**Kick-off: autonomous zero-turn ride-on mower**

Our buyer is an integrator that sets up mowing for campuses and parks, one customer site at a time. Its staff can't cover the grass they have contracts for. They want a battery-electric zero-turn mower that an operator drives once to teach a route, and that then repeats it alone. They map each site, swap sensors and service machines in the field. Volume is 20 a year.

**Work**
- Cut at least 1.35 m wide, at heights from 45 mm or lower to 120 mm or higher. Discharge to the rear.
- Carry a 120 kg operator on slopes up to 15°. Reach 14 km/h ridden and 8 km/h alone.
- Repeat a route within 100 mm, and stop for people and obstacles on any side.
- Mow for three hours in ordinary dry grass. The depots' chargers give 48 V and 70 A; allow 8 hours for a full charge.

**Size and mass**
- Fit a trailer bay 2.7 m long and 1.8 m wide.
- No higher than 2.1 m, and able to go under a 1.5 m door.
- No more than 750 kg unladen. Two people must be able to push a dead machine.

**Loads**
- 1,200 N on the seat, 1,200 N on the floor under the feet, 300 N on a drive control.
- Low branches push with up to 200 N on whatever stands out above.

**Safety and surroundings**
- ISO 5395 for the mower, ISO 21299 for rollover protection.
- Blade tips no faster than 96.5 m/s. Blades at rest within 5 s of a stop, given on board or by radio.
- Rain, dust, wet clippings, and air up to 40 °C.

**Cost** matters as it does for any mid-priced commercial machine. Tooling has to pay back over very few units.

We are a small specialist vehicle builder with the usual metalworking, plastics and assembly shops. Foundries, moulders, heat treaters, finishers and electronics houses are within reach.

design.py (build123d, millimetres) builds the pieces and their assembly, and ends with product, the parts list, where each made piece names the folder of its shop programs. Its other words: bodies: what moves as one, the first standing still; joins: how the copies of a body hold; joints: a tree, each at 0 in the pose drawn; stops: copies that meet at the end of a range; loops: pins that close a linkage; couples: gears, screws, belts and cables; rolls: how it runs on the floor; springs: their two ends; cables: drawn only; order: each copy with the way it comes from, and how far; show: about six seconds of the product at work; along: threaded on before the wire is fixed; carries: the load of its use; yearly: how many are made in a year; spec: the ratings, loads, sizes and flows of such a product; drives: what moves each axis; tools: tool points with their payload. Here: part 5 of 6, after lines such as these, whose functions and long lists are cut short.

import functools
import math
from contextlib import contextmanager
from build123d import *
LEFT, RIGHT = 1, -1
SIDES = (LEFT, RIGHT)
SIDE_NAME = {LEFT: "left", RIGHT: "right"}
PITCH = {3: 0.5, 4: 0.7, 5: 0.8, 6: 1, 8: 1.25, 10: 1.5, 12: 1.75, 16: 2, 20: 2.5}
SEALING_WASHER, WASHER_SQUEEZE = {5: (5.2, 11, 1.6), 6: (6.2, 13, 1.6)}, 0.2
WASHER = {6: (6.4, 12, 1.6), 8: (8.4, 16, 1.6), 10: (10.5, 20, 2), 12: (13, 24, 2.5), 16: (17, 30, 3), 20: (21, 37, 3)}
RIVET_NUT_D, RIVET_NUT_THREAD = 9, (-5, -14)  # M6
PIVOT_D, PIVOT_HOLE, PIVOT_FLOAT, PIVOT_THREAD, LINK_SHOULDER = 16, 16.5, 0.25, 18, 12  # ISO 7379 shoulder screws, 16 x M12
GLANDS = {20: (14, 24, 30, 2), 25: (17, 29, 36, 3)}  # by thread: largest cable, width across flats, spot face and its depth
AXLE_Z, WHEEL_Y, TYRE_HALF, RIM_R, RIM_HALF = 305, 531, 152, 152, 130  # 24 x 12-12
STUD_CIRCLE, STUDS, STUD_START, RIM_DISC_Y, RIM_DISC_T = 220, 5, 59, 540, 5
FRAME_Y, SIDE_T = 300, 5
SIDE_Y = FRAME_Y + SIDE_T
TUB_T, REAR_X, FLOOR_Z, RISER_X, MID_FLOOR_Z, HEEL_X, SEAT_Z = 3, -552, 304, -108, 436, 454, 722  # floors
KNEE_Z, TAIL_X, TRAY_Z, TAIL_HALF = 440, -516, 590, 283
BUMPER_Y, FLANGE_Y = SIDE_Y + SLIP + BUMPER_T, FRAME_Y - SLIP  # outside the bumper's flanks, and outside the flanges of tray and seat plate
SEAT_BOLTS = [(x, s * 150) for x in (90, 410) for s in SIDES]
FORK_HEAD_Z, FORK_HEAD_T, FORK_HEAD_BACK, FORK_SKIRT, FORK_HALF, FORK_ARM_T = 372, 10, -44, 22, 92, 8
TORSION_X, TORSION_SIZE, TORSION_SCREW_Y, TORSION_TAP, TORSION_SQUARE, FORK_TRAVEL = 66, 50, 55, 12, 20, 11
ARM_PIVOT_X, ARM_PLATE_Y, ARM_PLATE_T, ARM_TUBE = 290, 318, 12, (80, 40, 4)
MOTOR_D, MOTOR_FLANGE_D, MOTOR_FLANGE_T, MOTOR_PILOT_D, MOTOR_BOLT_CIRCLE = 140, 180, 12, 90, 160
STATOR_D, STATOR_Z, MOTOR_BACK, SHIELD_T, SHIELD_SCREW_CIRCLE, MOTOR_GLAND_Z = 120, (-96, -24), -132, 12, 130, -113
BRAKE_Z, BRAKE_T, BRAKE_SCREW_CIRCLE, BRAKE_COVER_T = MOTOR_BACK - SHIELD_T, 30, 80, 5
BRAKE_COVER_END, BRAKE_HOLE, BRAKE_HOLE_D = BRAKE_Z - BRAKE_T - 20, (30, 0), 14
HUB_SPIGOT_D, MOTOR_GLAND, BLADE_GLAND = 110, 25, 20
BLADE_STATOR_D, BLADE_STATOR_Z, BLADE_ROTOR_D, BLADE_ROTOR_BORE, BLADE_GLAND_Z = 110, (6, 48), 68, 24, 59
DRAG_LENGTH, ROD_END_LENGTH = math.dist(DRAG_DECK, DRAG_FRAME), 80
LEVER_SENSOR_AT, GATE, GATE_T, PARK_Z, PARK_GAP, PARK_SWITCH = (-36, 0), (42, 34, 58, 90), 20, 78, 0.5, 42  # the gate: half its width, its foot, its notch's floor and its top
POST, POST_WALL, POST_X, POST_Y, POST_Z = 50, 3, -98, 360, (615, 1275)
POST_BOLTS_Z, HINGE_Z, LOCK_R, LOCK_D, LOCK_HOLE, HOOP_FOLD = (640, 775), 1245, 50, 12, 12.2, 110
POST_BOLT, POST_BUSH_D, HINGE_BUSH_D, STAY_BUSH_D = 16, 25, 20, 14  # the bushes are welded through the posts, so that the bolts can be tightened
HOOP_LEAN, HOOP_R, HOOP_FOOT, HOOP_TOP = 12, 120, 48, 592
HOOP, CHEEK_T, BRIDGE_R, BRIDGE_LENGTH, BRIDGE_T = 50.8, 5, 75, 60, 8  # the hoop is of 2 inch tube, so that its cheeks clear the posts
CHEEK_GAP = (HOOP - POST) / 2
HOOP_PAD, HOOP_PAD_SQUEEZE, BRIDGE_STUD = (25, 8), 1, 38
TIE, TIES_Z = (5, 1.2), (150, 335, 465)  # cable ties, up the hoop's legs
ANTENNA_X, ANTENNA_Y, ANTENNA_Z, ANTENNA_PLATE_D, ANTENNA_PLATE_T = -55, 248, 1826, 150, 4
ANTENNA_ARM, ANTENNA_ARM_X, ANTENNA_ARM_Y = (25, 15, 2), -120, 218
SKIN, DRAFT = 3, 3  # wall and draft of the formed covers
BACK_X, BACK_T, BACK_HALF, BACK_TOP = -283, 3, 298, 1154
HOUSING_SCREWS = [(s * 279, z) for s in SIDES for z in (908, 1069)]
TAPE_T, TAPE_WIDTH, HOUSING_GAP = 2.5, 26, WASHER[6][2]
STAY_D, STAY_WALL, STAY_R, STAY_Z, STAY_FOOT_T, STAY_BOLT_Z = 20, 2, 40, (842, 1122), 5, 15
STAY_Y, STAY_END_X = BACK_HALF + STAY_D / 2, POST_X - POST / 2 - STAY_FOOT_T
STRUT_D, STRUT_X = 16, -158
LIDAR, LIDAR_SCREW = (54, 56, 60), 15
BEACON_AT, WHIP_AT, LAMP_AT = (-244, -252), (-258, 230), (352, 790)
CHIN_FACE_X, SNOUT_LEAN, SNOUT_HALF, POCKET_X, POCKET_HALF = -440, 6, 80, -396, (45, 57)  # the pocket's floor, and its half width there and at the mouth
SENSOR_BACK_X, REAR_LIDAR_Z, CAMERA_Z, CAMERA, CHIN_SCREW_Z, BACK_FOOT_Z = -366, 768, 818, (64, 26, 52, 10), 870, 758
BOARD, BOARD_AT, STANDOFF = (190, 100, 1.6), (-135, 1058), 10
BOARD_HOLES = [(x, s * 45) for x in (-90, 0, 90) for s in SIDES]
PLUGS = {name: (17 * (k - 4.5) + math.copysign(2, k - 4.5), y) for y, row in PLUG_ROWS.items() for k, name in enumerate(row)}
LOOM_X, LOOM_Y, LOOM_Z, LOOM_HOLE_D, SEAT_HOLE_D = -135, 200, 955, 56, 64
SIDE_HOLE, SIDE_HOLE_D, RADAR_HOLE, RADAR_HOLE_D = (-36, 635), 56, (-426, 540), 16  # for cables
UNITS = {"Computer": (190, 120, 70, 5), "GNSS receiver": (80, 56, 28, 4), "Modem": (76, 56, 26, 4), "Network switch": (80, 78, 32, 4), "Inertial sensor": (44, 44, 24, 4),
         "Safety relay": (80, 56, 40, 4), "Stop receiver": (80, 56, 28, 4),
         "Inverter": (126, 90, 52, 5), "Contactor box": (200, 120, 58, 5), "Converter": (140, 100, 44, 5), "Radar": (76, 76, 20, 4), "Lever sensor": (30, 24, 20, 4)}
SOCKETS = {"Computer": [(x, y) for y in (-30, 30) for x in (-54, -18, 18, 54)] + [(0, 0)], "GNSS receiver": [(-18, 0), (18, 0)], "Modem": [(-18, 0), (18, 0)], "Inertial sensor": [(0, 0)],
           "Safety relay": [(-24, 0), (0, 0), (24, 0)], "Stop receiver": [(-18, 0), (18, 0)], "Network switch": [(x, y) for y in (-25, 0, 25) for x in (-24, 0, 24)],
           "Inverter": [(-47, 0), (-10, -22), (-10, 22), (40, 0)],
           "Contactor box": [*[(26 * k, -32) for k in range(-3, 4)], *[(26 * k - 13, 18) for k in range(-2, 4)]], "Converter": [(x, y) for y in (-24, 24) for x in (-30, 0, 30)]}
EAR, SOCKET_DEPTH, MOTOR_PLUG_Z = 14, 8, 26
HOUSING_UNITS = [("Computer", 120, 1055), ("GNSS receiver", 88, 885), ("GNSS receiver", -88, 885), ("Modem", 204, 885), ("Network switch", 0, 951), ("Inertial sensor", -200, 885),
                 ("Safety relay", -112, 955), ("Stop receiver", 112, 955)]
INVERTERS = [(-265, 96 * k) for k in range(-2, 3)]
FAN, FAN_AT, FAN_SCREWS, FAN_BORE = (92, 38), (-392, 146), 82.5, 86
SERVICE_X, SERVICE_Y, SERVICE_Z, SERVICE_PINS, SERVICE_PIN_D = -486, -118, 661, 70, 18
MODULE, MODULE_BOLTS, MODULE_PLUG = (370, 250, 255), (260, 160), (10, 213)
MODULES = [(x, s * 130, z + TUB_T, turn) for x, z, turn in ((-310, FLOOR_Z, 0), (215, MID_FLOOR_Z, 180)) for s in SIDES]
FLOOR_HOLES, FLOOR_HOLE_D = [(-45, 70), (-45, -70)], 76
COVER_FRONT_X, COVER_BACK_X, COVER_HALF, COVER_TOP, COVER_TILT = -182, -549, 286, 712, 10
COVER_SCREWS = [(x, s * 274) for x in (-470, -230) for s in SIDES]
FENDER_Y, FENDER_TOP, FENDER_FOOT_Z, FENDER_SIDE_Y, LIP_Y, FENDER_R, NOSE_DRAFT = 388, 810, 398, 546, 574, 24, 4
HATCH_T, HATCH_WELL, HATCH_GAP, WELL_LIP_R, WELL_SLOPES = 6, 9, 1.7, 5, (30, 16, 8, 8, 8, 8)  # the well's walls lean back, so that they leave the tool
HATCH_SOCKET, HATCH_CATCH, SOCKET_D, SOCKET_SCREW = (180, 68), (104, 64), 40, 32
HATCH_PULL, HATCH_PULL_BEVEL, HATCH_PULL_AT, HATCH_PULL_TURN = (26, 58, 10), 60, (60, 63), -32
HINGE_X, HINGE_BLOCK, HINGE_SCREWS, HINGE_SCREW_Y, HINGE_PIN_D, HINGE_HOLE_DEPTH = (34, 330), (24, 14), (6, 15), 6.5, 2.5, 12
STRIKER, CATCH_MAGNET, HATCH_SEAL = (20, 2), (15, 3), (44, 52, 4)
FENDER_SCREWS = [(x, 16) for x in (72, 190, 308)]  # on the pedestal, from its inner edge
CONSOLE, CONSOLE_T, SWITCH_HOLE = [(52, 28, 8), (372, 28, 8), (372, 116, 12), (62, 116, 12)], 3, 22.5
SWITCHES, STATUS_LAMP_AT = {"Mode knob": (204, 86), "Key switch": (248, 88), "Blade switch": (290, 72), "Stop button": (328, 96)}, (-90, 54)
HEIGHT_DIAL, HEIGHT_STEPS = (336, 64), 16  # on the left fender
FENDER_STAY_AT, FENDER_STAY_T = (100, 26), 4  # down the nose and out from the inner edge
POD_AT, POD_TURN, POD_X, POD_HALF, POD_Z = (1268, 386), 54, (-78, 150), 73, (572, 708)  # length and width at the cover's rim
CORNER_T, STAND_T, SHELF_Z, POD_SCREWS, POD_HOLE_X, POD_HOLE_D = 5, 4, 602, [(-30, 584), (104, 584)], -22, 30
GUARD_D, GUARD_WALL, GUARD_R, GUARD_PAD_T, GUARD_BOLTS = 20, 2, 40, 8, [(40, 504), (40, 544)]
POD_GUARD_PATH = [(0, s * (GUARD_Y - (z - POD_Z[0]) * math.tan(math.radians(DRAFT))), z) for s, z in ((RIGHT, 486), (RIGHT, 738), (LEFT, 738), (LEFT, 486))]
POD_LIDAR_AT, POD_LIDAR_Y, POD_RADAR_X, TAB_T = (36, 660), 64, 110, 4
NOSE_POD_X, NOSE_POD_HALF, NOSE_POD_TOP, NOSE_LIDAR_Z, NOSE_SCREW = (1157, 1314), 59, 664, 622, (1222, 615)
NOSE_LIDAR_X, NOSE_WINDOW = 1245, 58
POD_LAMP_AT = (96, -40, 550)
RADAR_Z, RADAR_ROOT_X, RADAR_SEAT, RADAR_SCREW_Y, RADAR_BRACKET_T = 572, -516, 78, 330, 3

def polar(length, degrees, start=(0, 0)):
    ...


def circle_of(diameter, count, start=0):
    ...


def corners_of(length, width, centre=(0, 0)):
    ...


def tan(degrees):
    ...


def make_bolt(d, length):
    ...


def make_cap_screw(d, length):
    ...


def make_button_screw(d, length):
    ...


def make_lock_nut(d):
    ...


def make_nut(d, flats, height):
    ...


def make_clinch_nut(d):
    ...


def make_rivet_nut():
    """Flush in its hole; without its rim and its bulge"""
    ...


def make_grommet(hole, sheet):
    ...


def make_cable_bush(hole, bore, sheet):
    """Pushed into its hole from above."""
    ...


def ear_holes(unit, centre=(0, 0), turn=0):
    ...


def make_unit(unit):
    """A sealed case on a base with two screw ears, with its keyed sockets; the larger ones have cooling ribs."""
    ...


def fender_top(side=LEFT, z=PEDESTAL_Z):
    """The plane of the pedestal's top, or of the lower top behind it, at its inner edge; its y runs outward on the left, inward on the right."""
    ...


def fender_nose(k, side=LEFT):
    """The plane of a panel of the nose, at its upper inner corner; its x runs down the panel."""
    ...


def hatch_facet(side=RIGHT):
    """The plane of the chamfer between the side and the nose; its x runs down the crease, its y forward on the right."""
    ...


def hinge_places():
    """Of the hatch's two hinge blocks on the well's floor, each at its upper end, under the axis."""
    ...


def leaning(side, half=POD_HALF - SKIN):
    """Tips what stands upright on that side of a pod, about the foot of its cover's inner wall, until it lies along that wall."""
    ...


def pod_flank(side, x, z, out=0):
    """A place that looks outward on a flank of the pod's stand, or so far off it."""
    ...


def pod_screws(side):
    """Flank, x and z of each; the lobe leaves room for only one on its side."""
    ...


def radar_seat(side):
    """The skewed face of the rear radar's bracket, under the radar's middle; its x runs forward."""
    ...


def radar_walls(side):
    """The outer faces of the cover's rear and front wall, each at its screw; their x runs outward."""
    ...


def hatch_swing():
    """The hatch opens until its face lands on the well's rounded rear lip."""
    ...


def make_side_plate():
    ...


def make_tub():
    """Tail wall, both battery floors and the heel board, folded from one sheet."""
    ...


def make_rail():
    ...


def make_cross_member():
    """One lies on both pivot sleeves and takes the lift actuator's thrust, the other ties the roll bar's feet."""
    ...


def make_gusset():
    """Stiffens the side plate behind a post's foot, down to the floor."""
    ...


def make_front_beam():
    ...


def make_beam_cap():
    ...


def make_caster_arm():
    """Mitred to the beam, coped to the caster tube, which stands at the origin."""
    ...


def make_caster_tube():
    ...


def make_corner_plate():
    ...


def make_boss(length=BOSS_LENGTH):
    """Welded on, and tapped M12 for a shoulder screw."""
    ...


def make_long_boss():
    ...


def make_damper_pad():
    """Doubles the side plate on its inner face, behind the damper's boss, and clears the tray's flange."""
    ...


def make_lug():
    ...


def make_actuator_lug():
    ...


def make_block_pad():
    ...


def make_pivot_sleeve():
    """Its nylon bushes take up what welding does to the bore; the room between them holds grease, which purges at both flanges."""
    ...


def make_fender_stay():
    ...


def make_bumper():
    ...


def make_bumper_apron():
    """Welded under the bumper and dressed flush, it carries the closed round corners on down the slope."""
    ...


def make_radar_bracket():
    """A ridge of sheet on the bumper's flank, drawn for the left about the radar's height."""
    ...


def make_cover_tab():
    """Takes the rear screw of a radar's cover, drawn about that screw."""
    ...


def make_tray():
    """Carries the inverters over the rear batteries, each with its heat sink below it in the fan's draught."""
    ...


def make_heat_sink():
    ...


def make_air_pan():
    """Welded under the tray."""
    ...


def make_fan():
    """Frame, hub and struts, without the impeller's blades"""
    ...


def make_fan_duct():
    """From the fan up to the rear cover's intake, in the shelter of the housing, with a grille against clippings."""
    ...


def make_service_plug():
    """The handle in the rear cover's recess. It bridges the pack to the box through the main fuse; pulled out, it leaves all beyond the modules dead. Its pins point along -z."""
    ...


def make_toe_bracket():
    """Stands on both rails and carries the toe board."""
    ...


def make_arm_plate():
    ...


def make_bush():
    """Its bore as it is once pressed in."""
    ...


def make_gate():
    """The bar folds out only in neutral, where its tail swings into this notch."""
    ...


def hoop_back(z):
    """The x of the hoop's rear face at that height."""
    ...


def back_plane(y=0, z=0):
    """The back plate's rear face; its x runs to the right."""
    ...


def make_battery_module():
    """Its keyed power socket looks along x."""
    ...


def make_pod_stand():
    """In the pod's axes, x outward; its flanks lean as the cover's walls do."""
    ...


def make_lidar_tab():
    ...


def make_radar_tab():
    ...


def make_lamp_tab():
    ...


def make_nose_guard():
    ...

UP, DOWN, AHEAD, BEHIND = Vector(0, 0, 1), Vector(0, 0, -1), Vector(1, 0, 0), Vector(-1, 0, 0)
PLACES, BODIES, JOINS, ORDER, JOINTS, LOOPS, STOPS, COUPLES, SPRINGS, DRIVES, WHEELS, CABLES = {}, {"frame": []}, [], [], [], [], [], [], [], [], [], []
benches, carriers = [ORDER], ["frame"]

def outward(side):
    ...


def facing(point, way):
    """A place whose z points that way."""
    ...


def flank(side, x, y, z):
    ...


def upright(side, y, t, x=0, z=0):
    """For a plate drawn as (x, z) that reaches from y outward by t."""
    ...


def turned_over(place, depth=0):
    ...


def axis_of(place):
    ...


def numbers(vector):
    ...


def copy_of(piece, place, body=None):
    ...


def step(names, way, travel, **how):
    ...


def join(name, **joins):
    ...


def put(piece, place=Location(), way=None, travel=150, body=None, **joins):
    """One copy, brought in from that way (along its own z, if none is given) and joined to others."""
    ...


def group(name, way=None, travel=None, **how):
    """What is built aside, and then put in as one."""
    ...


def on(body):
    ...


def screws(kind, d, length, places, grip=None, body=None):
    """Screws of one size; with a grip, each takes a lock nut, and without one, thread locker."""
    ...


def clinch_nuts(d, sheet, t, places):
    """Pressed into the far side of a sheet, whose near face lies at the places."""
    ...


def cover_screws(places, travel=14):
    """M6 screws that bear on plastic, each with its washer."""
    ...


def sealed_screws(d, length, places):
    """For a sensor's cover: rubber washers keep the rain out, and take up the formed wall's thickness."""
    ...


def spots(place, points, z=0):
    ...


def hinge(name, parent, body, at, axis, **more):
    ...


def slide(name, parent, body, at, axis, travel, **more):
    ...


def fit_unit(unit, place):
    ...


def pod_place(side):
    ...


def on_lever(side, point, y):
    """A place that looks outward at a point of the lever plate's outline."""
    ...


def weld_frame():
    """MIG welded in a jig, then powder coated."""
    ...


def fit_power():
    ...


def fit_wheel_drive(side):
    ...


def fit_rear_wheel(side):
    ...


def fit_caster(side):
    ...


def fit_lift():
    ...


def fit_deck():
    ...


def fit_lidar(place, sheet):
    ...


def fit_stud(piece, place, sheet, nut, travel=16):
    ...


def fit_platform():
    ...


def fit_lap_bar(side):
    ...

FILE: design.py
def fit_roll_bar():
    outer, arm_z, posts, bridges, pads = POST_Y + POST / 2, ANTENNA_Z - ANTENNA_ARM[1] / 2, [], [], []
    for s in SIDES:
        with group(f"{SIDE_NAME[s]} post", outward(s), 150):
            posts.append(put("Post", Pos(POST_X, s * POST_Y, 0)))
            for z in POST_BOLTS_Z:
                put("Post bush", flank(s, POST_X, outer - POST, z), travel=60, weld=posts[-1])
            for z in (HINGE_Z, HINGE_Z - LOCK_R):
                put("Hinge bush", flank(s, POST_X, outer - POST, z), travel=60, weld=posts[-1])
            for z in STAY_Z:
                for k in SIDES:
                    put("Stay bush", facing((POST_X - POST / 2, s * POST_Y, z + k * STAY_BOLT_Z), AHEAD), travel=60, weld=posts[-1])
        for z in POST_BOLTS_Z:
            put(f"Washer M{POST_BOLT}", flank(s, POST_X, outer, z), travel=10)
        screws("Bolt", POST_BOLT, 80, [flank(s, POST_X, outer + WASHER[POST_BOLT][2], z) for z in POST_BOLTS_Z])
    edge = polar(BRIDGE_R, 180 + math.degrees(math.acos(POST / 2 / BRIDGE_R)) - HOOP_FOLD, (POST_X, HINGE_Z))
    front, behind = Pos(POST_X + POST / 2 + HOOP_PAD[1] - HOOP_PAD_SQUEEZE, 0, HINGE_Z - 34) * Rot(0, 90, 0), Pos(edge[0], 0, edge[1]) * Rot(0, -45, 0)
    with group("hoop", UP, 200), on("hoop"):
        hoop = put("Hoop", Pos(POST_X, 0, HINGE_Z) * Rot(0, HOOP_LEAN, 0))
        for s in SIDES:
            cheeks = [put("Cheek", upright(s, y, CHEEK_T, POST_X, HINGE_Z), outward(s * k), 60, weld=hoop) for y, k in ((outer + CHEEK_GAP, 1), (outer - POST - CHEEK_GAP - CHEEK_T, -1))]
            bridges.append([put("Bridge", Pos(0, s * POST_Y, 0) * place, weld=cheeks) for place in (front, behind)])
            arm = put("Antenna arm", Pos(hoop_back(arm_z), s * ANTENNA_ARM_Y, arm_z), BEHIND, weld=hoop)
            put("Antenna plate", Pos(ANTENNA_X, s * ANTENNA_Y, ANTENNA_Z), BEHIND, weld=[hoop, arm])
        for s in SIDES:
            pads.append(put("Hoop pad", turned_over(Pos(0, s * POST_Y, 0) * front * Pos(BRIDGE_STUD, 0)), travel=14))
            put("Buffer", Pos(0, s * POST_Y, 0) * behind * Pos(BRIDGE_STUD, 0, BRIDGE_T), travel=20)
            for z in TIES_Z:
                tie = copy_of("Cable tie", PLACES["Hoop"][0] * Pos(0, s * POST_Y, z) * Rot(90 - 90 * s, 0, 0))
                benches[-1].append({"put": [tie], "in_place": "tied"})
                join(tie, tie=hoop)
            fit_stud("GNSS antenna", Pos(ANTENNA_X, s * ANTENNA_Y, ANTENNA_Z + ANTENNA_PLATE_T), ANTENNA_PLATE_T, "Thin nut M12")
    face = outer + CHEEK_GAP + CHEEK_T
    for s in SIDES:
        bolt = flank(s, POST_X, face, HINGE_Z)
        put("Hinge bolt", bolt, travel=82, body="hoop")
        put("Lock nut M12", turned_over(bolt, 2 * (face - POST_Y)), travel=22, body="hoop")
        lock, place = f"{SIDE_NAME[s]} lock pin", flank(s, POST_X, face, HINGE_Z - LOCK_R)
        put("Lock pin", place * Rot(0, 0, 90 + 90 * s), travel=90, body=lock)
        slide(lock, "frame", lock, (POST_X, s * POST_Y, HINGE_Z - LOCK_R), outward(s), [0, 90], loose=True)
    hinge("hoop", "frame", "hoop", (POST_X, POST_Y, HINGE_Z), (0, -1, 0), range=[0, HOOP_FOLD], holds_by="hand")
    STOPS.extend({"joint": "hoop", "at": at, "between": [stop, posts[0]]} for at, stop in ((0, pads[0]), (HOOP_FOLD, bridges[0][1])))


def fit_housing():
    with group("housing stand", BEHIND, 400):
        plate, plugs = put("Back plate"), []
        clinch_nuts(6, plate, BACK_T, [back_plane(y, z).location for y, z in HOUSING_SCREWS])
        clinch_nuts(5, plate, BACK_T, [back_plane(s * LIDAR_SCREW, CHIN_SCREW_Z).location for s in SIDES])
        for unit, y, z in HOUSING_UNITS:
            clinch_nuts(UNITS[unit][3], plate, BACK_T, spots(back_plane(y, z).location, ear_holes(unit)))
        for s in SIDES:
            lower = put("Lower stay", Pos(0, s * STAY_Y, 0), AHEAD, weld=plate)
            upper = put("Upper stay", Pos(BACK_X + 8, s * STAY_Y, STAY_Z[1]), outward(s), weld=plate)
            plugs.append((facing((BACK_X + 8, s * STAY_Y, STAY_Z[1]), BEHIND), upper))
            put("Strut", Pos(STRUT_X, s * STAY_Y, STAY_Z[0] + STAY_D / 2), outward(s), weld=[lower, upper])
            for stay, z in zip((lower, upper), STAY_Z):
                put("Stay foot", Plane((STAY_END_X, s * POST_Y, z), x_dir=-outward(s), z_dir=AHEAD).location, weld=stay)
        for place, tube in plugs:
            put("Tube plug", place, travel=12, press=tube)
        for y, z in [(BOARD_AT[0] + u, BOARD_AT[1] + v) for u, v in BOARD_HOLES]:
            put("Standoff", back_plane(y, z).offset(-BACK_T).location, AHEAD, 20, press=plate)
        board = back_plane(*BOARD_AT).offset(STANDOFF - BACK_T).location
        put("Controller board", board)
        screws("Cap screw", 3, 8, spots(board, BOARD_HOLES, BOARD[2]))
        for unit, y, z in HOUSING_UNITS:
            fit_unit(unit, back_plane(y, z).location)
        for s in SIDES:
            put(f"{SIDE_NAME[s].capitalize()} cable entry", back_plane(s * LOOM_Y, LOOM_Z).offset(-BACK_T).location, travel=20, press=plate)
        put("Housing seal", Location(), BEHIND, 120, glue=plate)
        fit_stud("Beacon", Pos(*BEACON_AT, BACK_TOP), BACK_T, "Thin nut M12")
        fit_stud("Whip antenna", Pos(*WHIP_AT, BACK_TOP), BACK_T, "Thin nut M12")
        for s in SIDES:
            fit_stud("Amber lamp", back_plane(s * LAMP_AT[0], LAMP_AT[1]).location, BACK_T, "Lock nut M8")
    screws("Bolt", 8, 70, [facing((STAY_END_X, s * POST_Y, z + k * STAY_BOLT_Z), BEHIND) for s in SIDES for z in STAY_Z for k in SIDES], POST + STAY_FOOT_T)
    tilt = {"at": [COVER_FRONT_X, 0, TRAY_Z], "axis": [0, 1, 0], "angle": COVER_TILT}  # the cover comes out over the bumper, with the stand in place
    step([copy_of("Rear cover", Location())], BEHIND + UP * tan(COVER_TILT), 420, turn=tilt)
    cover_screws(spots(Location(), COVER_SCREWS, TRAY_Z + SKIN), 150)
    handle = put("Service plug", facing((SERVICE_X, SERVICE_Y, SERVICE_Z), BEHIND), travel=80, body="service plug")
    # The box's sprung contacts grip its pins
    slide("service plug", "frame", "service plug", (SERVICE_X, SERVICE_Y, SERVICE_Z), BEHIND, [0, 80], comes_out=True, holds_by=[handle, "Contactor box-1"])
    with group("rear sensors", BEHIND, 100):
        put("Chin bracket")
        fit_lidar(facing((SENSOR_BACK_X, 0, REAR_LIDAR_Z), BEHIND), 3)
        camera = facing((SENSOR_BACK_X, 0, CAMERA_Z), BEHIND)
        put("Camera", camera)
        screws("Button screw", 4, 10, spots(turned_over(camera, 3), [(s * LIDAR_SCREW, 0) for s in SIDES]))
    screws("Button screw", 5, 10, [back_plane(s * LIDAR_SCREW, CHIN_SCREW_Z).offset(3).location for s in SIDES])
    for y, z in HOUSING_SCREWS:
        put("Washer M6", back_plane(y, z).location, travel=14)
    with group("housing", BEHIND, 320):
        shell = put("Housing", Pos(-HOUSING_GAP, 0, 0))
        put("Sensor gasket", facing((POCKET_X + SKIN - HOUSING_GAP, 0, 0), AHEAD), travel=180, glue=shell)
        put("Snout wall", Pos(-HOUSING_GAP, 0, 0), AHEAD, 20, glue=shell)
    cover_screws([back_plane(y, z).offset(HOUSING_GAP + SKIN).location for y, z in HOUSING_SCREWS])


def fit_sensors(side):
    pod, name = pod_place(side), SIDE_NAME[side].capitalize()
    put("Pod bush", pod * Pos(POD_HOLE_X, 0, SHELF_Z), travel=20, press=f"Pod stand-{SIDES.index(side) + 1}")
    fit_lidar(pod * flank(side, POD_LIDAR_AT[0], POD_LIDAR_Y - LIDAR[2], POD_LIDAR_AT[1]), TAB_T)
    fit_unit("Radar", pod * facing((POD_RADAR_X + TAB_T, 0, SHELF_Z + 48), AHEAD))
    fit_stud("Front lamp", pod * facing((POD_LAMP_AT[0], side * POD_LAMP_AT[1], POD_LAMP_AT[2]), AHEAD), TAB_T, "Lock nut M8", 160)
    put(f"{name} pod cover", pod)
    sealed_screws(6, 14, [pod * pod_flank(*screw, SKIN) for screw in pod_screws(side)])
    with group(f"{SIDE_NAME[side]} pod guard", -Plane(pod).x_dir, 130):
        hoop = put("Pod guard", pod)
        put("Guard wing", pod * leaning(-side) * Rot(0, 0, 90 + 90 * side), Plane(pod).y_dir * -side, weld=hoop)
        for s in SIDES:
            put("Guard pad", pod * leaning(s) * upright(s, POD_HALF - SKIN, GUARD_PAD_T), DOWN, weld=hoop)
        for end, knee in (POD_GUARD_PATH[:2], POD_GUARD_PATH[:1:-1]):
            put("Tube plug", pod * facing(end, Vector(end) - Vector(knee)), travel=12, press=hoop)
    screws("Bolt", 8, 20, [pod * pod_flank(s, *at, GUARD_PAD_T) for at in GUARD_BOLTS for s in SIDES])
    fit_unit("Radar", radar_seat(side).location)
    put(f"{name} radar cover", Location(), outward(side), 120)
    sealed_screws(5, 12, [wall.location for wall in radar_walls(side)])


def fit_hatch(facet):
    out, floor, axis_z = axis_of(facet), facet * Pos(0, 0, -HATCH_WELL), HATCH_WELL - HATCH_T / 2
    put("Charge socket", floor * Pos(*HATCH_SOCKET, -SKIN), -out, 20)
    screws("Button screw", 5, 10, spots(floor, [(HATCH_SOCKET[0] + s * SOCKET_SCREW, HATCH_SOCKET[1]) for s in SIDES]))
    striker, blocks = put("Striker", floor * Pos(*HATCH_CATCH), travel=14), [facet * place for place in hinge_places()]
    with group("hatch", out, 40):
        with on("hatch"):
            door = put("Hatch", facet)
            put("Hatch pull", facet * Pos(*HATCH_PULL_AT) * Rot(0, 0, HATCH_PULL_TURN) * Rot(90, 0, 0), out, 20, glue=door)
            magnet = put("Hatch magnet", floor * Pos(*HATCH_CATCH, STRIKER[1]), -out, 10, glue=door)
            put("Hatch seal", facet * Pos(*HATCH_SOCKET, -HATCH_T - HATCH_SEAL[2]), -out, 10, glue=door)
        for at, end, way in zip(blocks, (HINGE_BLOCK[0], 0), (1, -1)):
            with group(f"hatch hinge {2 - (way > 0)}", Plane(at).x_dir * -way, 20):
                knuckle = put("Hatch hinge", at)
                put("Hinge pin", at * facing((end - 10 * way, 0, axis_z), AHEAD * way), travel=14, glue=knuckle)
                for x in HINGE_SCREWS:
                    put("Insert M3", turned_over(at * Pos(x, HINGE_SCREW_Y)), travel=8, press=knuckle)
    screws("Button screw", 3, 8, [turned_over(at * Pos(x, HINGE_SCREW_Y), SKIN) for at in blocks for x in HINGE_SCREWS])
    hinge("hatch", "frame", "hatch", (blocks[0] * Pos(HINGE_BLOCK[0] + 5, 0, axis_z)).position, Plane(facet).x_dir, range=[0, hatch_swing()], holds_by="hand")
    STOPS.extend([{"joint": "hatch", "at": 0, "between": [magnet, striker]}, {"joint": "hatch", "at": hatch_swing(), "between": [door, "Right fender-1"]}])


def fit_fender(side):
    top = fender_top(side).location
    with group(f"{SIDE_NAME[side]} fender", outward(side), 350):
        put(f"{SIDE_NAME[side].capitalize()} fender")
        if side == RIGHT:
            put("Console", top)
            for piece, (x, y) in SWITCHES.items():
                fit_stud(piece, top * Pos(x, -y, CONSOLE_T), SKIN + CONSOLE_T, "Ring nut M22", 45)
            fit_stud("Status lamp", fender_top(side, FENDER_TOP).location * Pos(STATUS_LAMP_AT[0], -STATUS_LAMP_AT[1]), SKIN, "Ring nut M22", 45)
            fit_hatch(hatch_facet().location)
        else:
            fit_stud("Height dial", top * Pos(*HEIGHT_DIAL), SKIN, "Ring nut M22", 45)
    cover_screws([*spots(top, [(x, side * y) for x, y in FENDER_SCREWS]), fender_nose(2, side).location * Pos(FENDER_STAY_AT[0], side * FENDER_STAY_AT[1])])


weld_frame()
fit_power()
for side_ in SIDES:
    fit_wheel_drive(side_)
    fit_caster(side_)
fit_lift()
fit_deck()
fit_platform()
fit_roll_bar()
fit_housing()
for side_ in SIDES:
    fit_lap_bar(side_)
    fit_sensors(side_)
    fit_fender(side_)
    fit_rear_wheel(side_)


# ---------------------------------------------------------------- cables

POWER, SIGNAL = "#d8641e rubber", "black rubber"
LOW_ARCH_Z, HIGH_ARCH_Z, UNDER_FLOOR_Z, OVER_BEAM_Z, LANE = 680, 696, (393, 409, 419), 492, 7.5
lanes_taken = {}


def cable(d, finish, *runs):
    """A run is a list of corners on the frame, or a body and its corners; between two runs the cable hangs free. Twin leads as one round cable, without plugs and ties"""
    through = []
    for run in runs:
        body, corners = run if isinstance(run, tuple) else ("frame", run)
        corners = [Vector(p) for p in corners]
        ways = [(b - a).normalized() for a, b in zip(corners, corners[1:])]
        points = [(corners[0], ways[0])]
        for corner, before, after in zip(corners[1:], ways, ways[1:]):
            reach = 3.2 * d * tan(before.get_angle(after) / 2)
            points += [(corner - before * reach, before), (corner + after * reach, after)] if reach > 0.5 else []
        through += [[body, numbers(p), numbers(way)] for p, way in (*points, (corners[-1], ways[-1]))]
    CABLES.append({"d": d, "finish": finish, "through": through})


def point_on(place, *local):
    return (place * Pos(*local)).position


def socket(unit, k, copy=0):
    return point_on(PLACES[unit][copy], *SOCKETS[unit][k], UNITS[unit][2] - SOCKET_DEPTH)


def plug(name):
    return point_on(PLACES["Controller board"][0], *PLUGS[name], BOARD[2])


def up_from(point, z):
    return [point, Vector(point.X, point.Y, z)]


def lane(hole, columns):
    """The next free place in a hole's bundle, from the middle outward."""
    k = lanes_taken[hole] = lanes_taken.get(hole, -1) + 1
    grid = sorted(((i - (columns - 1) / 2, j) for i in range(columns) for j in range(-2, 3)), key=lambda p: math.hypot(*p))
    return grid[k][0] * LANE, grid[k][1] * LANE, k


def into_housing(side, end, z, x=LOOM_X):
    """From that height up or down to the back plate's grommet, and on to a socket behind it."""
    a, b, k = lane(side, 5)
    y, depth = side * LOOM_Y + b, BACK_X - 92 - 4 * k
    return [(x + a, y, z), (x + a, y, LOOM_Z - a), (depth, y, LOOM_Z - a), (depth, end.Y, end.Z), end]


def side_lane(side):
    a, b, _ = lane(("side", side), 2)
    return SIDE_HOLE[0] + a - 7, SIDE_HOLE[1] + b


def through_side(side, end):
    """From outside the side plate, through its grommet and up to the housing."""
    x, z = side_lane(side)
    rest = into_housing(side, end, z)
    return [(x, side * 400, z), (x, rest[0][1], z), *rest]


def drip_loop(side, end, x, y, z):
    """From above, down past the housing's entry and up to it again, so that water drips off."""
    low = LOOM_Z - 70
    return [(x, side * y, z), (x, side * y, low), *into_housing(side, end, low, x)]


def through_floor(side, row, column):
    """From the bay between the batteries straight down through the floor."""
    x, y = FLOOR_HOLES[0][0] + 16 * (row - 1), side * (FLOOR_HOLES[0][1] + 17 * column)
    return [Vector(x, y, MID_FLOOR_Z + 50), Vector(x, y, UNDER_FLOOR_Z[row])]


def ahead(point, x):
    return Vector(x, point.Y, point.Z)


def motor_lead(inverter, side, column):
    start = point_on(PLACES["Inverter"][inverter], UNITS["Inverter"][0] / 2 - SOCKET_DEPTH, 0, MOTOR_PLUG_Z)
    return [start, ahead(start, -20), *through_floor(side, 0, column)]


def wire_power():
    for k, (x, y, z, turn) in zip((10, 9, 11, 8), MODULES):
        end, lead = point_on(Pos(x, y, z) * Rot(0, 0, turn), MODULE[0] / 2 + MODULE_PLUG[0], 0, MODULE_PLUG[1]), up_from(socket("Contactor box", k), HIGH_ARCH_Z)
        cable(14, POWER, [*lead, ahead(lead[1], -130 if turn else -66), ahead(end, -34 if turn else -66), end])
    for k in range(len(INVERTERS)):
        cable(12, POWER, [*up_from(socket("Contactor box", k + 1), LOW_ARCH_Z), *up_from(socket("Inverter", 0, k), LOW_ARCH_Z)[::-1]])
        if k:
            cable(6, SIGNAL, [*up_from(socket("Inverter", 2, k - 1), 660), *up_from(socket("Inverter", 1, k), 660)[::-1]])
    cable(8, POWER, [*up_from(socket("Contactor box", 6), LOW_ARCH_Z), *up_from(socket("Converter", 0), LOW_ARCH_Z)[::-1]])
    fan = Vector(FAN_AT[0] - FAN[0] / 2, FAN_AT[1] - 28, TRAY_Z + 20)
    cable(4, SIGNAL, [*up_from(socket("Converter", 3), 660), *up_from(ahead(fan, fan.X - 24), 660)[::-1], fan])
    inlet, lead = PLACES["Charge socket"][0], up_from(socket("Contactor box", 7), HIGH_ARCH_Z)
    x, z = SIDE_HOLE[0] + 12, SIDE_HOLE[1]
    cable(13, POWER, [*lead, ahead(lead[1], -150), (x, -220, z), (x, -410, z), (300, -410, 668), point_on(inlet, 0, 0, -90), point_on(inlet, 0, 0, -52)])
    for side, start, end in ((LEFT, socket("Converter", 5), socket("Computer", 0)), (LEFT, socket("Converter", 4), socket("Network switch", 8)), (RIGHT, socket("Converter", 2), plug("supply")),
                             (RIGHT, socket("Contactor box", 0), plug("contactor")), (LEFT, socket("Inverter", 2, 4), plug("inverters"))):
        z = LOW_ARCH_Z - 12
        cable(6, SIGNAL, [*up_from(start, z), *into_housing(side, end, z)])
    lead, down, actuator = up_from(socket("Contactor box", 12), HIGH_ARCH_Z), through_floor(LEFT, 1, -1), PLACES["Actuator body"][0]
    cable(7, SIGNAL, [*lead, ahead(lead[1], -170), ahead(down[0], down[0].X) + UP * 110, down[1], ahead(down[1], 290)], ("actuator", [point_on(actuator, 0, -60, z) for z in (20, 34)]))


def wire_motors():
    for s, traction, cutter in ((LEFT, 3, 4), (RIGHT, 1, 0)):
        name, motor = SIDE_NAME[s], flank(s, 0, ARM_PLATE_Y, AXLE_Z)
        lead, gland = motor_lead(traction, s, 1), point_on(motor, STATOR_D / 2, 0, MOTOR_GLAND_Z)
        cable(GLANDS[MOTOR_GLAND][0], POWER, [*lead, ahead(lead[-1], 30)], (f"{name} trailing arm", [(180, gland.Y - s * 60, AXLE_Z), ahead(gland, 180), gland]))
        brake, down = point_on(motor, *BRAKE_HOLE, BRAKE_Z - BRAKE_T), through_floor(s, 1, 1)
        cable(7, SIGNAL, [*up_from(socket("Inverter", 3, traction), 662), Vector(down[1].X, down[1].Y, 662), down[1], ahead(down[1], -18)],
              (f"{name} trailing arm", [(brake.X, s * 92, AXLE_Z + 26), (brake.X, s * 92, AXLE_Z), brake]))
        lead, housing = motor_lead(cutter, s, 0), PLACES["Finned housing"][1 - s]
        cable(GLANDS[BLADE_GLAND][0], POWER, [*lead, ahead(lead[-1], 348), (348, lead[-1].Y, 300), (348, s * 230, 300)], ("deck", [point_on(housing, r, 0, BLADE_GLAND_Z) for r in (220, 51)]))
    lead, gland = motor_lead(2, RIGHT, -1), point_on(PLACES["Finned housing"][1], 51, 0, BLADE_GLAND_Z)
    cable(GLANDS[BLADE_GLAND][0], POWER, [*lead, ahead(lead[-1], 440)], ("deck", [(780, -200, gland.Z), (780, -150, gland.Z), (gland.X, -150, gland.Z), gland]))


def from_the_front(side, column, end):
    """From over the beam, back under the footplate and up to the housing."""
    down, y = through_floor(side, 2, column), side * (215 + 10 * column)
    rest = into_housing(side, end, 600)
    return [(1165, y, OVER_BEAM_Z), (1090, y, 455), (640, y, 455), ahead(down[1], 480), down[1], down[0], *rest]


def wire_sensors():
    for k, s in enumerate(SIDES):
        name, pod = SIDE_NAME[s], pod_place(s)
        (x, z), lamp = POD_LIDAR_AT, (s * POD_LAMP_AT[1], POD_LAMP_AT[2])
        for d, column, end, corners in ((6, 0, socket("Network switch", 3 * k), [(x - LIDAR[0] / 2, s * 30, z), (POD_HOLE_X, 0, z), (POD_HOLE_X, 0, OVER_BEAM_Z)]),
                                        (5, -1, socket("Computer", 4 + k), [(POD_RADAR_X + TAB_T, -s * 25, 680), (POD_HOLE_X, s * 8, 680), (POD_HOLE_X, s * 8, OVER_BEAM_Z)]),
                                        (4, 1, plug(f"{name} front lamp"), [(POD_LAMP_AT[0] - 16, *lamp), (30, *lamp), (POD_HOLE_X, -s * 8, OVER_BEAM_Z)])):
            cable(d, SIGNAL, [*[point_on(pod, *p) for p in (*corners, (-80, *corners[-1][1:]))], *from_the_front(s, column, end)])
        face = radar_seat(s)
        start, z = face.origin + UP * (RADAR_HOLE[1] - RADAR_Z), RADAR_HOLE[1]
        inside = start - face.z_dir * 60
        cable(5, SIGNAL, [start, inside, ahead(inside, -150), (-150, inside.Y, z + 50), *into_housing(s, socket("Computer", 6 + k), 660)])
        stud = Vector(ANTENNA_X, s * ANTENNA_Y, ANTENNA_Z + ANTENNA_PLATE_T - 18)
        corner = [polar(HOOP_R - HOOP / 2 - 2.7, angle, (POST_Y - HOOP_R, HOOP_TOP - HOOP_R)) for angle in (60, 30, 0)]
        leg = [point_on(PLACES["Hoop"][0], -10, s * y, z) for y, z in (*corner, (corner[-1][0], TIES_Z[0] - 4), (POST_Y - HOOP / 2 - 12, 118))]
        cable(5, SIGNAL, ("hoop", [stud, stud + DOWN * 24, *leg]), drip_loop(s, socket("GNSS receiver", 0, k), -180, 262, 1130))
        stud = Vector(BACK_X + 16, s * LAMP_AT[0], LAMP_AT[1])
        cable(4, SIGNAL, [stud, ahead(stud, -250), ahead(stud, -250) + DOWN * 28, *into_housing(s, plug(f"{name} rear lamp"), LAMP_AT[1] - 28, -245)])
    nose = Vector(NOSE_LIDAR_X + LIDAR[2] / 2, 0, NOSE_LIDAR_Z - LIDAR[1] / 2)
    cable(6, SIGNAL, [*up_from(nose, OVER_BEAM_Z), *from_the_front(LEFT, -0.5, socket("Network switch", 1))])
    for s, (x, y), shift, end in ((LEFT, WHIP_AT, -2.5, socket("Modem", 0)), (LEFT, WHIP_AT, 2.5, socket("Stop receiver", 0)), (RIGHT, BEACON_AT, 0, plug("beacon"))):
        cable(5, SIGNAL, [*up_from(Vector(x + shift, y, BACK_TOP - 16), 1100), *drip_loop(s, end, -220 + shift, 262, 1040)])
    for s, z, half, end in ((LEFT, REAR_LIDAR_Z, LIDAR[0] / 2, socket("Network switch", 4)), (RIGHT, CAMERA_Z, CAMERA[0] / 2, socket("Network switch", 7))):
        x = SENSOR_BACK_X - 12
        cable(6, SIGNAL, [(x, s * half, z), (x, s * 52, z), (x, s * 52, 900), ahead(end, x), end])
    for start, end in ((socket("Computer", 3), socket("Network switch", 5)), (socket("Modem", 1), socket("Network switch", 2)), (socket("GNSS receiver", 1), socket("Computer", 1)),
                       (socket("GNSS receiver", 1, 1), socket("Network switch", 6)), (socket("Inertial sensor", 0), socket("Computer", 2)), (socket("Computer", 8), plug("computer")),
                       (socket("Stop receiver", 1), socket("Safety relay", 0)), (socket("Safety relay", 2), plug("relay"))):
        cable(5, SIGNAL, [start, ahead(start, BACK_X - 84), ahead(end, BACK_X - 84), end])


def wire_controls():
    ends = {"Mode knob": plug("mode"), "Key switch": plug("key"), "Blade switch": plug("blades"), "Stop button": socket("Safety relay", 1), "Status lamp": plug("status"), "Height dial": plug("height")}
    for k, (piece, end) in enumerate(ends.items()):
        place, length = PLACES[piece][0], 46 if k < 4 else 30
        below = point_on(place, 0, 0, -66 - 5.5 * k)
        cable(5, SIGNAL, [point_on(place, 0, 0, -length), below, *([ahead(below, 20)] if below.X > 20 else []), *through_side(LEFT if below.Y > 0 else RIGHT, end)])
    key, (x, z) = PLACES["Key switch"][0], side_lane(RIGHT)
    below = point_on(key, 0, 6, -90)
    cable(4, SIGNAL, [point_on(key, 0, 6, -46), below, ahead(below, 20), (x, -400, z), (x, -120, z), (-170, -40, 670), *up_from(socket("Converter", 1), 670)[::-1]])
    for k, s in enumerate(SIDES):
        y, (x, z) = SIDE_Y + 11, LEVER_SENSOR_AT
        lead = [on_lever(s, (x - UNITS["Lever sensor"][1] / 2 - run, z), y).position for run in (0, 24)]
        cable(5, SIGNAL, [*lead, ahead(lead[-1], 100), (30, s * 400, 660), *through_side(s, plug(f"{SIDE_NAME[s]} lever"))])
        lead = [point_on(PLACES["Park switch"][k], 0, 0, PARK_SWITCH + run) for run in (0, 24)]
        cable(4, SIGNAL, [*lead, (100, s * 322, 710), (30, s * 400, 670), *through_side(s, plug(f"{SIDE_NAME[s]} park"))])
    cable(5, SIGNAL, ("seat", [(60, -100, 775), (40, -100, 775)]), [(-70, -150, 737), *into_housing(RIGHT, plug("seat"), 737)])


wire_power()
wire_motors()
wire_sensors()
wire_controls()


# ---------------------------------------------------------------- parts list

S235, S355, CHROMOLY, ALUMINIUM = "mild steel S235", "structural steel S355", "alloy steel 42CrMo4", "aluminium 6061-T6"
BLACK, GREY, ZINC, WHITE, CHARCOAL = "black paint", "#7d807c paint", "zinc steel", "#ececea plastic", "#38393b plastic"


def made(material, finish, *names):
    return {name: {"folder": name.lower().replace(" ", "_"), "material": material, "finish": finish} for name in names}


def bought(what, finish, material, grams, *threads):
    return {"bought": what, "finish": finish, "material": material, "grams": grams, **({"threads": [t for group_ in threads for t in group_]} if threads else {})}


def male(d, z0, z1, points=((0, 0),), pitch=None):
    return [{"male": True, "d": d, "pitch": pitch or PITCH[d], "from": [*numbers(p), z0], "to": [*numbers(p), z1]} for p in points]


def female(d, z0, z1, points=((0, 0),), pitch=None):
    return [{**t, "male": False} for t in male(d, z0, z1, points, pitch)]


def standard(name):
    """The catalogue entry of a fastener or bearing, by its name."""
    kind, _, size = name.rpartition(" ")
    norms = {"Bolt": "ISO4017", "Cap screw": "ISO4762", "Button screw": "ISO7380", "Set screw": "ISO4026", "Lock nut": "ISO7040", "Thin nut": "ISO4035", "Washer": "ISO7089", "Clinch nut": "CLINCH"}
    if kind in norms:
        return {"bought": f"{norms[kind]} {size}"}
    if kind == "Shoulder screw":
        length = int(size.partition("x")[2]) + PIVOT_FLOAT
        return bought(f"shoulder screw ISO 7379 {size} M12, with locking patch", ZINC, "steel", round(52 + 1.6 * length), male(12, -length, -length - PIVOT_THREAD))
    number = name.split()[1]
    what = "tapered roller bearing 30205" if number == "30205" else f"sealed ball bearing {number}-2RS"
    return bought(what, "steel", "steel", {"6203": (28, 37), "6204": (46, 60), "6205": (56, 72), "30205": (75, 75)}[number][name.endswith("outer")])


HUB = "two-stage planetary wheel hub reducer 31:1, 800 Nm, with main bearing and detented freewheel disconnect, sealed and oil filled"
TRACTION = "frameless brushless motor 48 V 3.5 kW, 13 Nm, 25 Nm peak, with temperature sensor"
CUTTER = "frameless brushless motor 48 V 3 kW, 9 Nm, 20 Nm peak"
BRAKE = "spring-applied holding brake 24 V 29 W, 20 Nm"
DAMPER = "coil-over damper 226 x 60 mm, 45 N/mm, with preload collar and bump rubber"
CENTRING = "self-centring lever damper 270 mm, 36 mm each way, spring preloaded to 60 N, 0.6 N/mm, oil damped 400 Ns/m"
TORSION = "rubber torsion spring element 50 x 180"
ACTUATOR = "self-locking linear actuator 48 V 4 kN, 5 kN stall, 60 mm, with position feedback, end switches and CAN driver"
SEAT = "high-back seat on latching slides, with folding armrests, belt and two-channel seat switch"
LIDAR_UNIT = "solid-state lidar 12 V 8 W, Ethernet"
CABLE_ENTRY = "multi-cable membrane grommet IP65, for a 56 mm hole in 3 mm sheet"
POWER_BOX = "power distribution box 48 V 400 A with fused pull-out service plug, branch fuses, precharge and 12 V contactor"
SENSOR_SCREWS = [(s * LIDAR_SCREW, 0) for s in SIDES]
PANEL_BARREL = male(22, 0, -16, pitch=1.5)

PIECES = {
    **made(S355, BLACK, "Side plate", "Rail", "Cross member", "Front beam", "Caster arm", "Caster tube", "Pivot sleeve", "Boss", "Damper pad", "Fork head", "Fork arm", "Arm plate", "Arm tube",
           "Bell crank", "Push lever", "Tie bar", "Tie tube", "Tie spacer", "Lever plate", "Lever ear", "Lap bar", "Seat plate", "Post", "Post spacer", "Post bush", "Hinge bush", "Stay bush", "Gusset", "Long boss", "Gate", "Hoop", "Cheek", "Bridge"),
    **made(CHROMOLY, BLACK, "Stem", "Stub shaft", "Lift shaft"),
    **made(S235, BLACK, "Tub", "Beam cap", "Corner plate", "Lug", "Actuator lug", "Block pad", "Fender stay", "Bumper", "Bumper apron", "Radar bracket", "Cover tab", "Fender shelf",
           "Console", "Fork skirt", "Antenna plate", "Antenna arm", "Toe bracket", "Back plate", "Upper stay", "Lower stay", "Strut", "Stay foot", "Chin bracket", "Pod stand",
           "Lidar tab", "Radar tab", "Lamp tab", "Pod guard", "Guard wing", "Nose guard", "Guard pad", "Nose bracket"),
    **made(S355, "#3c3d3f paint", "Footplate"),
    **made(S355, GREY, "Deck top", "Roller bracket", "Deck lug"),
    **made(S235, GREY, "Left skirt", "Right skirt", "Rub bar", "Baffle", "Doubler", "Chute", "Deck corner"),
    **made(S235, ZINC, "Hanger", "Trunnion", "Drag link", "Axle spacer", "Hub spacer", "Cone spacer", "End washer", "Blade washer", "Flap strip", "Spindle sleeve", "Block sleeve", "Block strap"),

    **made(S355, ZINC, "Clevis pin", "Pin flag"),
    **made("aluminium 5052-H32", "aluminium", "Tray", "Air pan"),
    **made("aluminium 6063-T6", "aluminium", "Heat sink"),
    **made(ALUMINIUM, "aluminium", "End shield", "Brake cover", "Caster cap"),
    **made("aluminium A356", "aluminium", "Motor housing", "Finned housing", "Bell"),
    **made("steel C45", "steel", "Motor shaft", "Spindle"),
    **made("steel C45", BLACK, "Blade"),
    **made("acetal (POM)", "black plastic", "Bearing half", "Roller"),
    **made("rubber EPDM", "black rubber", "Flap", "Apron", "Step pad", "Sensor gasket"),
    **made("ASA", WHITE, "Left fender", "Right fender", "Housing", "Hatch", "Hatch pull"),
    **made("ASA", "#48494b plastic", "Rear cover"),
    **made("ASA", CHARCOAL, "Left pod cover", "Right pod cover", "Nose cover", "Left radar cover", "Right radar cover"),
    **made("PA12", CHARCOAL, "Fan duct"),
    **made("PA12", WHITE, "Hatch hinge", "Snout wall"),
    **made("FR4", "green", "Controller board"),
    "Tyre": bought("turf wheel 24 x 12-12, tyre on rim", "#2c2c2d rubber", "rubber", 11000),
    "Rim": bought("turf wheel 24 x 12-12, tyre on rim", BLACK, "steel", 7700),
    "Caster tyre": bought("smooth caster wheel 13 x 6.5-6, tyre on rim", "#2c2c2d rubber", "rubber", 3000),
    "Caster rim": bought("smooth caster wheel 13 x 6.5-6, tyre on rim", BLACK, "steel", 2700),
    "Seat": bought(SEAT, "#333436 plastic", "PVC", 13200),
    "Seat rails": bought(SEAT, BLACK, "steel", 2200, female(8, SEAT_Z, SEAT_Z + 18, SEAT_BOLTS)),
    "Armrest": bought(SEAT, "#333436 plastic", "PVC", 800),
    "Grip": bought("foam grip sleeve 25 x 35", "#3a3a3c foam", "foam", 50),
    "Hub spindle": bought(HUB, BLACK, "steel", 10500, female(10, 0, 16, circle_of(MOTOR_BOLT_CIRCLE, 6))),
    "Hub housing": bought(HUB, BLACK, "steel", 8500, male(12, RIM_DISC_Y - ARM_PLATE_Y - ARM_PLATE_T, RIM_DISC_Y - ARM_PLATE_Y - ARM_PLATE_T + 24, circle_of(STUD_CIRCLE, STUDS, STUD_START))),
    "Hub carrier": bought(HUB, "steel", "steel", 2200),
    "Hub sun": bought(HUB, "steel", "steel", 600),
    "Hub disconnect": bought(HUB, BLACK, "steel", 170),
    "Traction stator": bought(TRACTION, "copper", "steel", 3400),
    "Traction rotor": bought(TRACTION, "steel", "steel", 1900),
    "Blade stator": bought(CUTTER, "copper", "steel", 1750),
    "Blade rotor": bought(CUTTER, "steel", "steel", 1000),
    "Hall ring": bought("Hall sensor ring 5 V", "green plastic", "FR4", 15),
    "Brake body": bought(BRAKE, "blackened steel", "steel", 1500, female(3, -BRAKE_T, 8 - BRAKE_T, circle_of(44, 2, 90))),
    "Brake disc": bought(BRAKE, "steel", "steel", 130),
    "Encoder": bought("magnetic encoder module 5 V, 12 bit", "black plastic", "PBT-GF30", 20),
    "Encoder magnet": {"bought": "MAGNET 8x1"},
    "Lever magnet": {"bought": "MAGNET 6x2"},
    "Hatch magnet": {"bought": "MAGNET 15x3"},
    "Hinge pin": {"bought": f"ISO2338 {HINGE_PIN_D}x20"},
    "Insert M3": {"bought": "INSERT M3x5"},
    "Striker": bought("magnet striker disc 20 x 2 with M5 stud", ZINC, "steel", 6, male(5, 0, -10)),
    "Hatch seal": bought("self-adhesive closed-cell EPDM foam ring 44 x 52 x 4", "black foam", "foam", 0.5),
    **{f"Sealing washer M{d}": bought(f"EPDM sealing washer {' x '.join(map(str, size))}", "black rubber", "rubber EPDM", 0.2) for d, size in SEALING_WASHER.items()},
    "Shaft seal": bought("radial shaft seal 30 x 42 x 7", "black rubber", "rubber NBR", 10),
    "Caster seal": bought("radial shaft seal 36 x 52 x 7 with dust lip", "black rubber", "rubber NBR", 14),
    "Grease nipple": bought("grease nipple DIN 71412 A M6", ZINC, "steel", 3, male(6, 0, -5.5)),
    "Arm bush": bought("flanged nylon suspension bush 40 x 46 x 34, with grease grooves", "black plastic", "PA6", 19),
    "Damper body": bought(DAMPER, BLACK, "steel", 750),
    "Damper rod": bought(DAMPER, "chrome", "steel", 350),
    "Damper spring": bought(DAMPER, BLACK, "spring steel", 650),
    "Centring body": bought(CENTRING, BLACK, "steel", 260),
    "Centring rod": bought(CENTRING, "chrome", "steel", 170),
    "Centring spring": bought(CENTRING, "steel", "spring steel", 15),
    "Park switch": bought("inductive proximity switch M12 x 1, 12 V, PNP, 4 mm, IP67", "nickel", "brass", 25, male(12, 0, PARK_SWITCH, pitch=1)),
    "Switch nut": bought("sensor lock nut M12 x 1", "nickel", "brass", 4, female(12, 0, 4, pitch=1)),
    "Torsion housing": bought(TORSION, BLACK, "steel", 1500, [{"male": False, "d": 10, "pitch": PITCH[10], "from": [0, TORSION_SIZE / 2, s * TORSION_SCREW_Y],
                                                               "to": [0, TORSION_SIZE / 2 - TORSION_TAP, s * TORSION_SCREW_Y]} for s in SIDES]),
    "Torsion bar": bought(TORSION, "steel", "steel", 650, *[female(10, s * (FORK_HALF + FORK_ARM_T - 0.5), s * (FORK_HALF + FORK_ARM_T - 26)) for s in SIDES]),
    "Actuator body": bought(ACTUATOR, "aluminium", "aluminium", 3200),
    "Actuator rod": bought(ACTUATOR, "chrome", "steel", 700),
    "Rod end": bought("rod end M12 with polyurethane bush and 16 mm sleeve", ZINC, "steel", 140, male(12, 30, ROD_END_LENGTH)),
    "Lock pin": bought("ring-pull detent pin 12 x 65", ZINC, "steel", 110),
    "Buffer": bought("rubber buffer 38 x 24 with M8 stud", "#3a3a3c rubber", "rubber", 45, male(8, 0, -10)),
    "Hoop pad": bought("rubber buffer 25 x 8 with M8 stud", "black rubber", "rubber", 15, male(8, 0, -10)),
    "Hinge bolt": bought("hexagon bolt ISO 4014 M12 x 80, 10.9", ZINC, "steel", 87, male(12, -50, -80)),
    "Cable tie": bought("cable tie 4.8 x 300", "black plastic", "PA6", 2),
    "Weld nut M8": bought("weld nut DIN 929 M8", BLACK, "steel", 5, female(8, 0, 6.5)),
    "Ring nut M22": bought("ring nut M22 x 1.5", "black plastic", "PA6", 3, female(22, 0, 5, pitch=1.5)),
    "Cable gland M20": bought("cable gland M20 x 1.5, for 10 to 14 mm", "black plastic", "PA6", 12, male(20, 0, -7, pitch=1.5)),
    "Cable gland M25": bought("cable gland M25 x 1.5, for 13 to 17 mm", "black plastic", "PA6", 18, male(25, 0, -7, pitch=1.5)),
    "Floor grommet": bought("grommet for a 76 mm hole in 3 mm sheet", "black rubber", "rubber EPDM", 7),
    "Seat grommet": bought("grommet for a 64 mm hole in 4 mm sheet", "black rubber", "rubber EPDM", 8),
    "Left cable entry": bought(CABLE_ENTRY, "black rubber", "rubber EPDM", 20),
    "Right cable entry": bought(CABLE_ENTRY, "black rubber", "rubber EPDM", 20),
    "Side grommet": bought("grommet for a 56 mm hole in 5 mm sheet", "black rubber", "rubber EPDM", 6),
    "Pod bush": bought("push-in cable grommet for a 30 mm hole", "black rubber", "rubber EPDM", 3),
    "Radar bush": bought("push-in cable grommet for a 16 mm hole", "black rubber", "rubber EPDM", 2),
    "Brake bush": bought("push-in cable grommet for a 14 mm hole", "black rubber", "rubber EPDM", 1),
    "Housing seal": bought("self-adhesive closed-cell EPDM foam tape 26 x 2.5", "black foam", "foam", 10),
    "Rivet nut M6": bought("countersunk rivet nut M6", ZINC, "steel", 4, female(6, *RIVET_NUT_THREAD)),
    "Large washer": bought("large washer ISO 7093 M10", ZINC, "steel", 12),
    "Trunnion washer": bought("mudguard washer 6.4 x 25 x 1.5", ZINC, "steel", 5),
    "Spring clip": {**bought("R-clip DIN 11024, 2.5 mm wire", ZINC, "spring steel", 4), "flexible": True},
    "Shim washer": bought("shim washer DIN 988 17 x 24 x 2", "steel", "steel", 3.5),
    "Wave washer": bought("bearing preload wave washer 40 x 46, 3 free, 150 N at 2", "steel", "spring steel", 3),
    "Tube plug": bought("rubber plug for 20 x 2 tube", "black rubber", "rubber EPDM", 2),
    "Bar plug": bought("rubber plug for 25 x 3 tube", "black rubber", "rubber EPDM", 2),
    "Standoff": {"bought": f"STANDOFF M3x{STANDOFF}"},
    "Battery module": bought("lithium-ion battery module 48 V 100 Ah with BMS protection, thermistors and fuse", "#55585c paint", "steel", 41000, female(8, 0, 16, corners_of(*MODULE_BOLTS))),
    "Inverter": bought("brushless motor controller 48 V 200 A peak, CAN, with quick-stop input, two-channel safe torque off and 24 V brake output", "aluminium", "aluminium", 1000),
    "Fan": bought("axial fan 92 x 38, 12 V 24 W, IP68, 4 m3/min, 300 Pa", "black plastic", "PBT-GF30", 260),
    "Safety relay": bought("two-channel emergency stop relay 12 V 3 W, with cross-fault check, monitored reset, instant contacts and contacts delayed 3 s", "yellow plastic", "PA6", 220),
    "Stop receiver": bought("wireless emergency stop receiver 12 V 2 W, with two safety contacts that open on a stop or on loss of signal", "yellow plastic", "PA6", 160),
    "Service plug": bought(POWER_BOX, "#48494b plastic", "PBT-GF30", 180),
    "Contactor box": bought(POWER_BOX, "black plastic", "PBT-GF30", 2400),
    "Converter": bought("DC-DC converter 48 V to 12 V 25 A, with ignition input, 30 s off delay and four fused outputs", "aluminium", "aluminium", 1000),
    "Charge socket": bought("charge socket 48 V 70 A", "black plastic", "PA6", 160, female(5, 0, -8, [(HATCH_CATCH[0] - HATCH_SOCKET[0], HATCH_CATCH[1] - HATCH_SOCKET[1]), (SOCKET_SCREW, 0), (-SOCKET_SCREW, 0)])),
    "Computer": bought("fanless navigation computer 12 V 40 W", "#2b2d30 paint", "aluminium", 1900),
    "GNSS receiver": bought("RTK GNSS receiver 12 V 2 W", "aluminium", "aluminium", 160),
    "Modem": bought("LTE modem 12 V 4 W", "aluminium", "aluminium", 140),
    "Network switch": bought("Ethernet switch 12 V 4 W, with a 5 A power inlet and 8 ports with passive power over Ethernet, 1 A each", "#2b2d30 paint", "aluminium", 240),
    "Inertial sensor": bought("inertial measurement unit 12 V 1 W", "orange paint", "aluminium", 70),
    "Lever sensor": bought("two-channel linear Hall position sensor 3.3 V, 30 mm", "black plastic", "PBT-GF30", 25),
    "Radar": bought("77 GHz radar sensor 12 V 4 W, CAN", "black plastic", "PBT-GF30", 170),
    "Lidar": bought(LIDAR_UNIT, "white paint", "aluminium", 260, female(4, 0, 10, SENSOR_SCREWS)),
    "Lidar window": bought(LIDAR_UNIT, "black plastic", "PC", 5),
    "Camera": bought("rear camera 12 V 2 W, Ethernet", "black plastic", "aluminium", 90, female(4, 0, 10, SENSOR_SCREWS)),
    "GNSS antenna": bought("dual-band GNSS antenna, M12 stud", "#3a3a3c plastic", "ASA", 140, male(12, 0, -18)),
    "Whip antenna": bought("LTE and 900 MHz whip antenna with two leads, M12 stud", "black plastic", "TPU", 40, male(12, 0, -16)),
    "Beacon": bought("LED beacon 12 V 5 W, blue", "#1e9be0 plastic", "PC", 260, male(12, 0, -16)),
    "Amber lamp": bought("LED marker lamp 12 V 1 W, amber", "#e0a040 plastic", "PC", 60, male(8, 0, -16)),
    "Front lamp": bought("LED marker lamp 12 V 1 W, in a black shell", "black plastic", "PC", 60, male(8, 0, -16)),
    "Status lamp": bought("panel lamp 12 V 1 W, 22 mm, orange", "#e8622a plastic", "PC", 25, PANEL_BARREL),
    "Mode knob": bought("selector switch 22 mm, blue knob", "#4aa8ee plastic", "PA6", 50, PANEL_BARREL),
    "Key switch": bought("two-pole key switch 22 mm: off, on, and sprung start", "black plastic", "PA6", 60, PANEL_BARREL),
    "Height dial": bought("rotary dial 22 mm, 10 kOhm with 16 detents, IP67", "black plastic", "PA6", 45, PANEL_BARREL),
    "Blade switch": bought("pull switch 22 mm, yellow knob", "#d8c830 plastic", "PA6", 50, PANEL_BARREL),
    "Stop button": bought("emergency stop button 22 mm, two break contacts, 10 A", "#e0401e plastic", "PA6", 60, PANEL_BARREL),
}
PIECES.update({name: standard(name) for name in PLACES if name not in PIECES})


def copies(piece, shape):
    return [place * shape for place in PLACES[piece]]


if __name__ == "__main__":
    assembly = Compound(children=[
        *copies("Tub", make_tub()),  # Tub
        *copies("Side plate", make_side_plate()),  # Side plate
        *copies("Rail", make_rail()),  # Rail
        *copies("Front beam", make_front_beam()),  # Front beam
        *copies("Cross member", make_cross_member()),  # Cross member
        *copies("Gusset", make_gusset()),  # Gusset
        *copies("Actuator lug", make_actuator_lug()),  # Actuator lug
        *copies("Beam cap", make_beam_cap()),  # Beam cap
        *copies("Caster arm", make_caster_arm()),  # Caster arm
        *copies("Caster tube", make_caster_tube()),  # Caster tube
        *copies("Corner plate", make_corner_plate()),  # Corner plate
        *copies("Pod stand", make_pod_stand()),  # Pod stand
        *copies("Clinch nut M6", make_clinch_nut(6)),  # Clinch nut M6
        *copies("Weld nut M8", make_nut(8, 14, 6.5)),  # Weld nut M8
        *copies("Lidar tab", make_lidar_tab()),  # Lidar tab
        *copies("Radar tab", make_radar_tab()),  # Radar tab
        *copies("Lamp tab", make_lamp_tab()),  # Lamp tab
        *copies("Pivot sleeve", make_pivot_sleeve()),  # Pivot sleeve
        *copies("Boss", make_boss()),  # Boss
        *copies("Long boss", make_long_boss()),  # Long boss
        *copies("Gate", make_gate()),  # Gate
        *copies("Damper pad", make_damper_pad()),  # Damper pad
        *copies("Lug", make_lug()),  # Lug
        *copies("Block pad", make_block_pad()),  # Block pad
        *copies("Fender stay", make_fender_stay()),  # Fender stay
        *copies("Nose guard", make_nose_guard()),  # Nose guard
        *copies("Toe bracket", make_toe_bracket()),  # Toe bracket
        *copies("Rivet nut M6", make_rivet_nut()),  # Rivet nut M6
        *copies("Bumper", make_bumper()),  # Bumper
        *copies("Bumper apron", make_bumper_apron()),  # Bumper apron
        *copies("Cover tab", make_cover_tab()),  # Cover tab
        *copies("Radar bracket", make_radar_bracket()),  # Radar bracket
        *copies("Clinch nut M4", make_clinch_nut(4)),  # Clinch nut M4
        *copies("Clinch nut M5", make_clinch_nut(5)),  # Clinch nut M5
        *copies("Bolt M8x20", make_bolt(8, 20)),  # Bolt M8x20
        *copies("Lock nut M8", make_lock_nut(8)),  # Lock nut M8
        *copies("Side grommet", make_grommet(SIDE_HOLE_D, SIDE_T)),  # Side grommet
        *copies("Radar bush", make_cable_bush(RADAR_HOLE_D, 12, BUMPER_Y - FRAME_Y)),  # Radar bush
        *copies("Floor grommet", make_grommet(FLOOR_HOLE_D, TUB_T)),  # Floor grommet
        *copies("Battery module", make_battery_module()),  # Battery module
        *copies("Bolt M8x16", make_bolt(8, 16)),  # Bolt M8x16
        *copies("Tray", make_tray()),  # Tray
        *copies("Inverter", make_unit("Inverter")),  # Inverter
        *copies("Button screw M5x10", make_button_screw(5, 10)),  # Button screw M5x10
        *copies("Contactor box", make_unit("Contactor box")),  # Contactor box
        *copies("Converter", make_unit("Converter")),  # Converter
        *copies("Air pan", make_air_pan()),  # Air pan
        *copies("Heat sink", make_heat_sink()),  # Heat sink
        *copies("Fan", make_fan()),  # Fan
        *copies("Fan duct", make_fan_duct()),  # Fan duct
        *copies("Cap screw M4x50", make_cap_screw(4, 50)),  # Cap screw M4x50
        *copies("Service plug", make_service_plug()),  # Service plug
        *copies("Button screw M6x14", make_button_screw(6, 14)),  # Button screw M6x14
        *copies("Arm bush", make_bush()),  # Arm bush
        *copies("Arm plate", make_arm_plate()),  # Arm plate
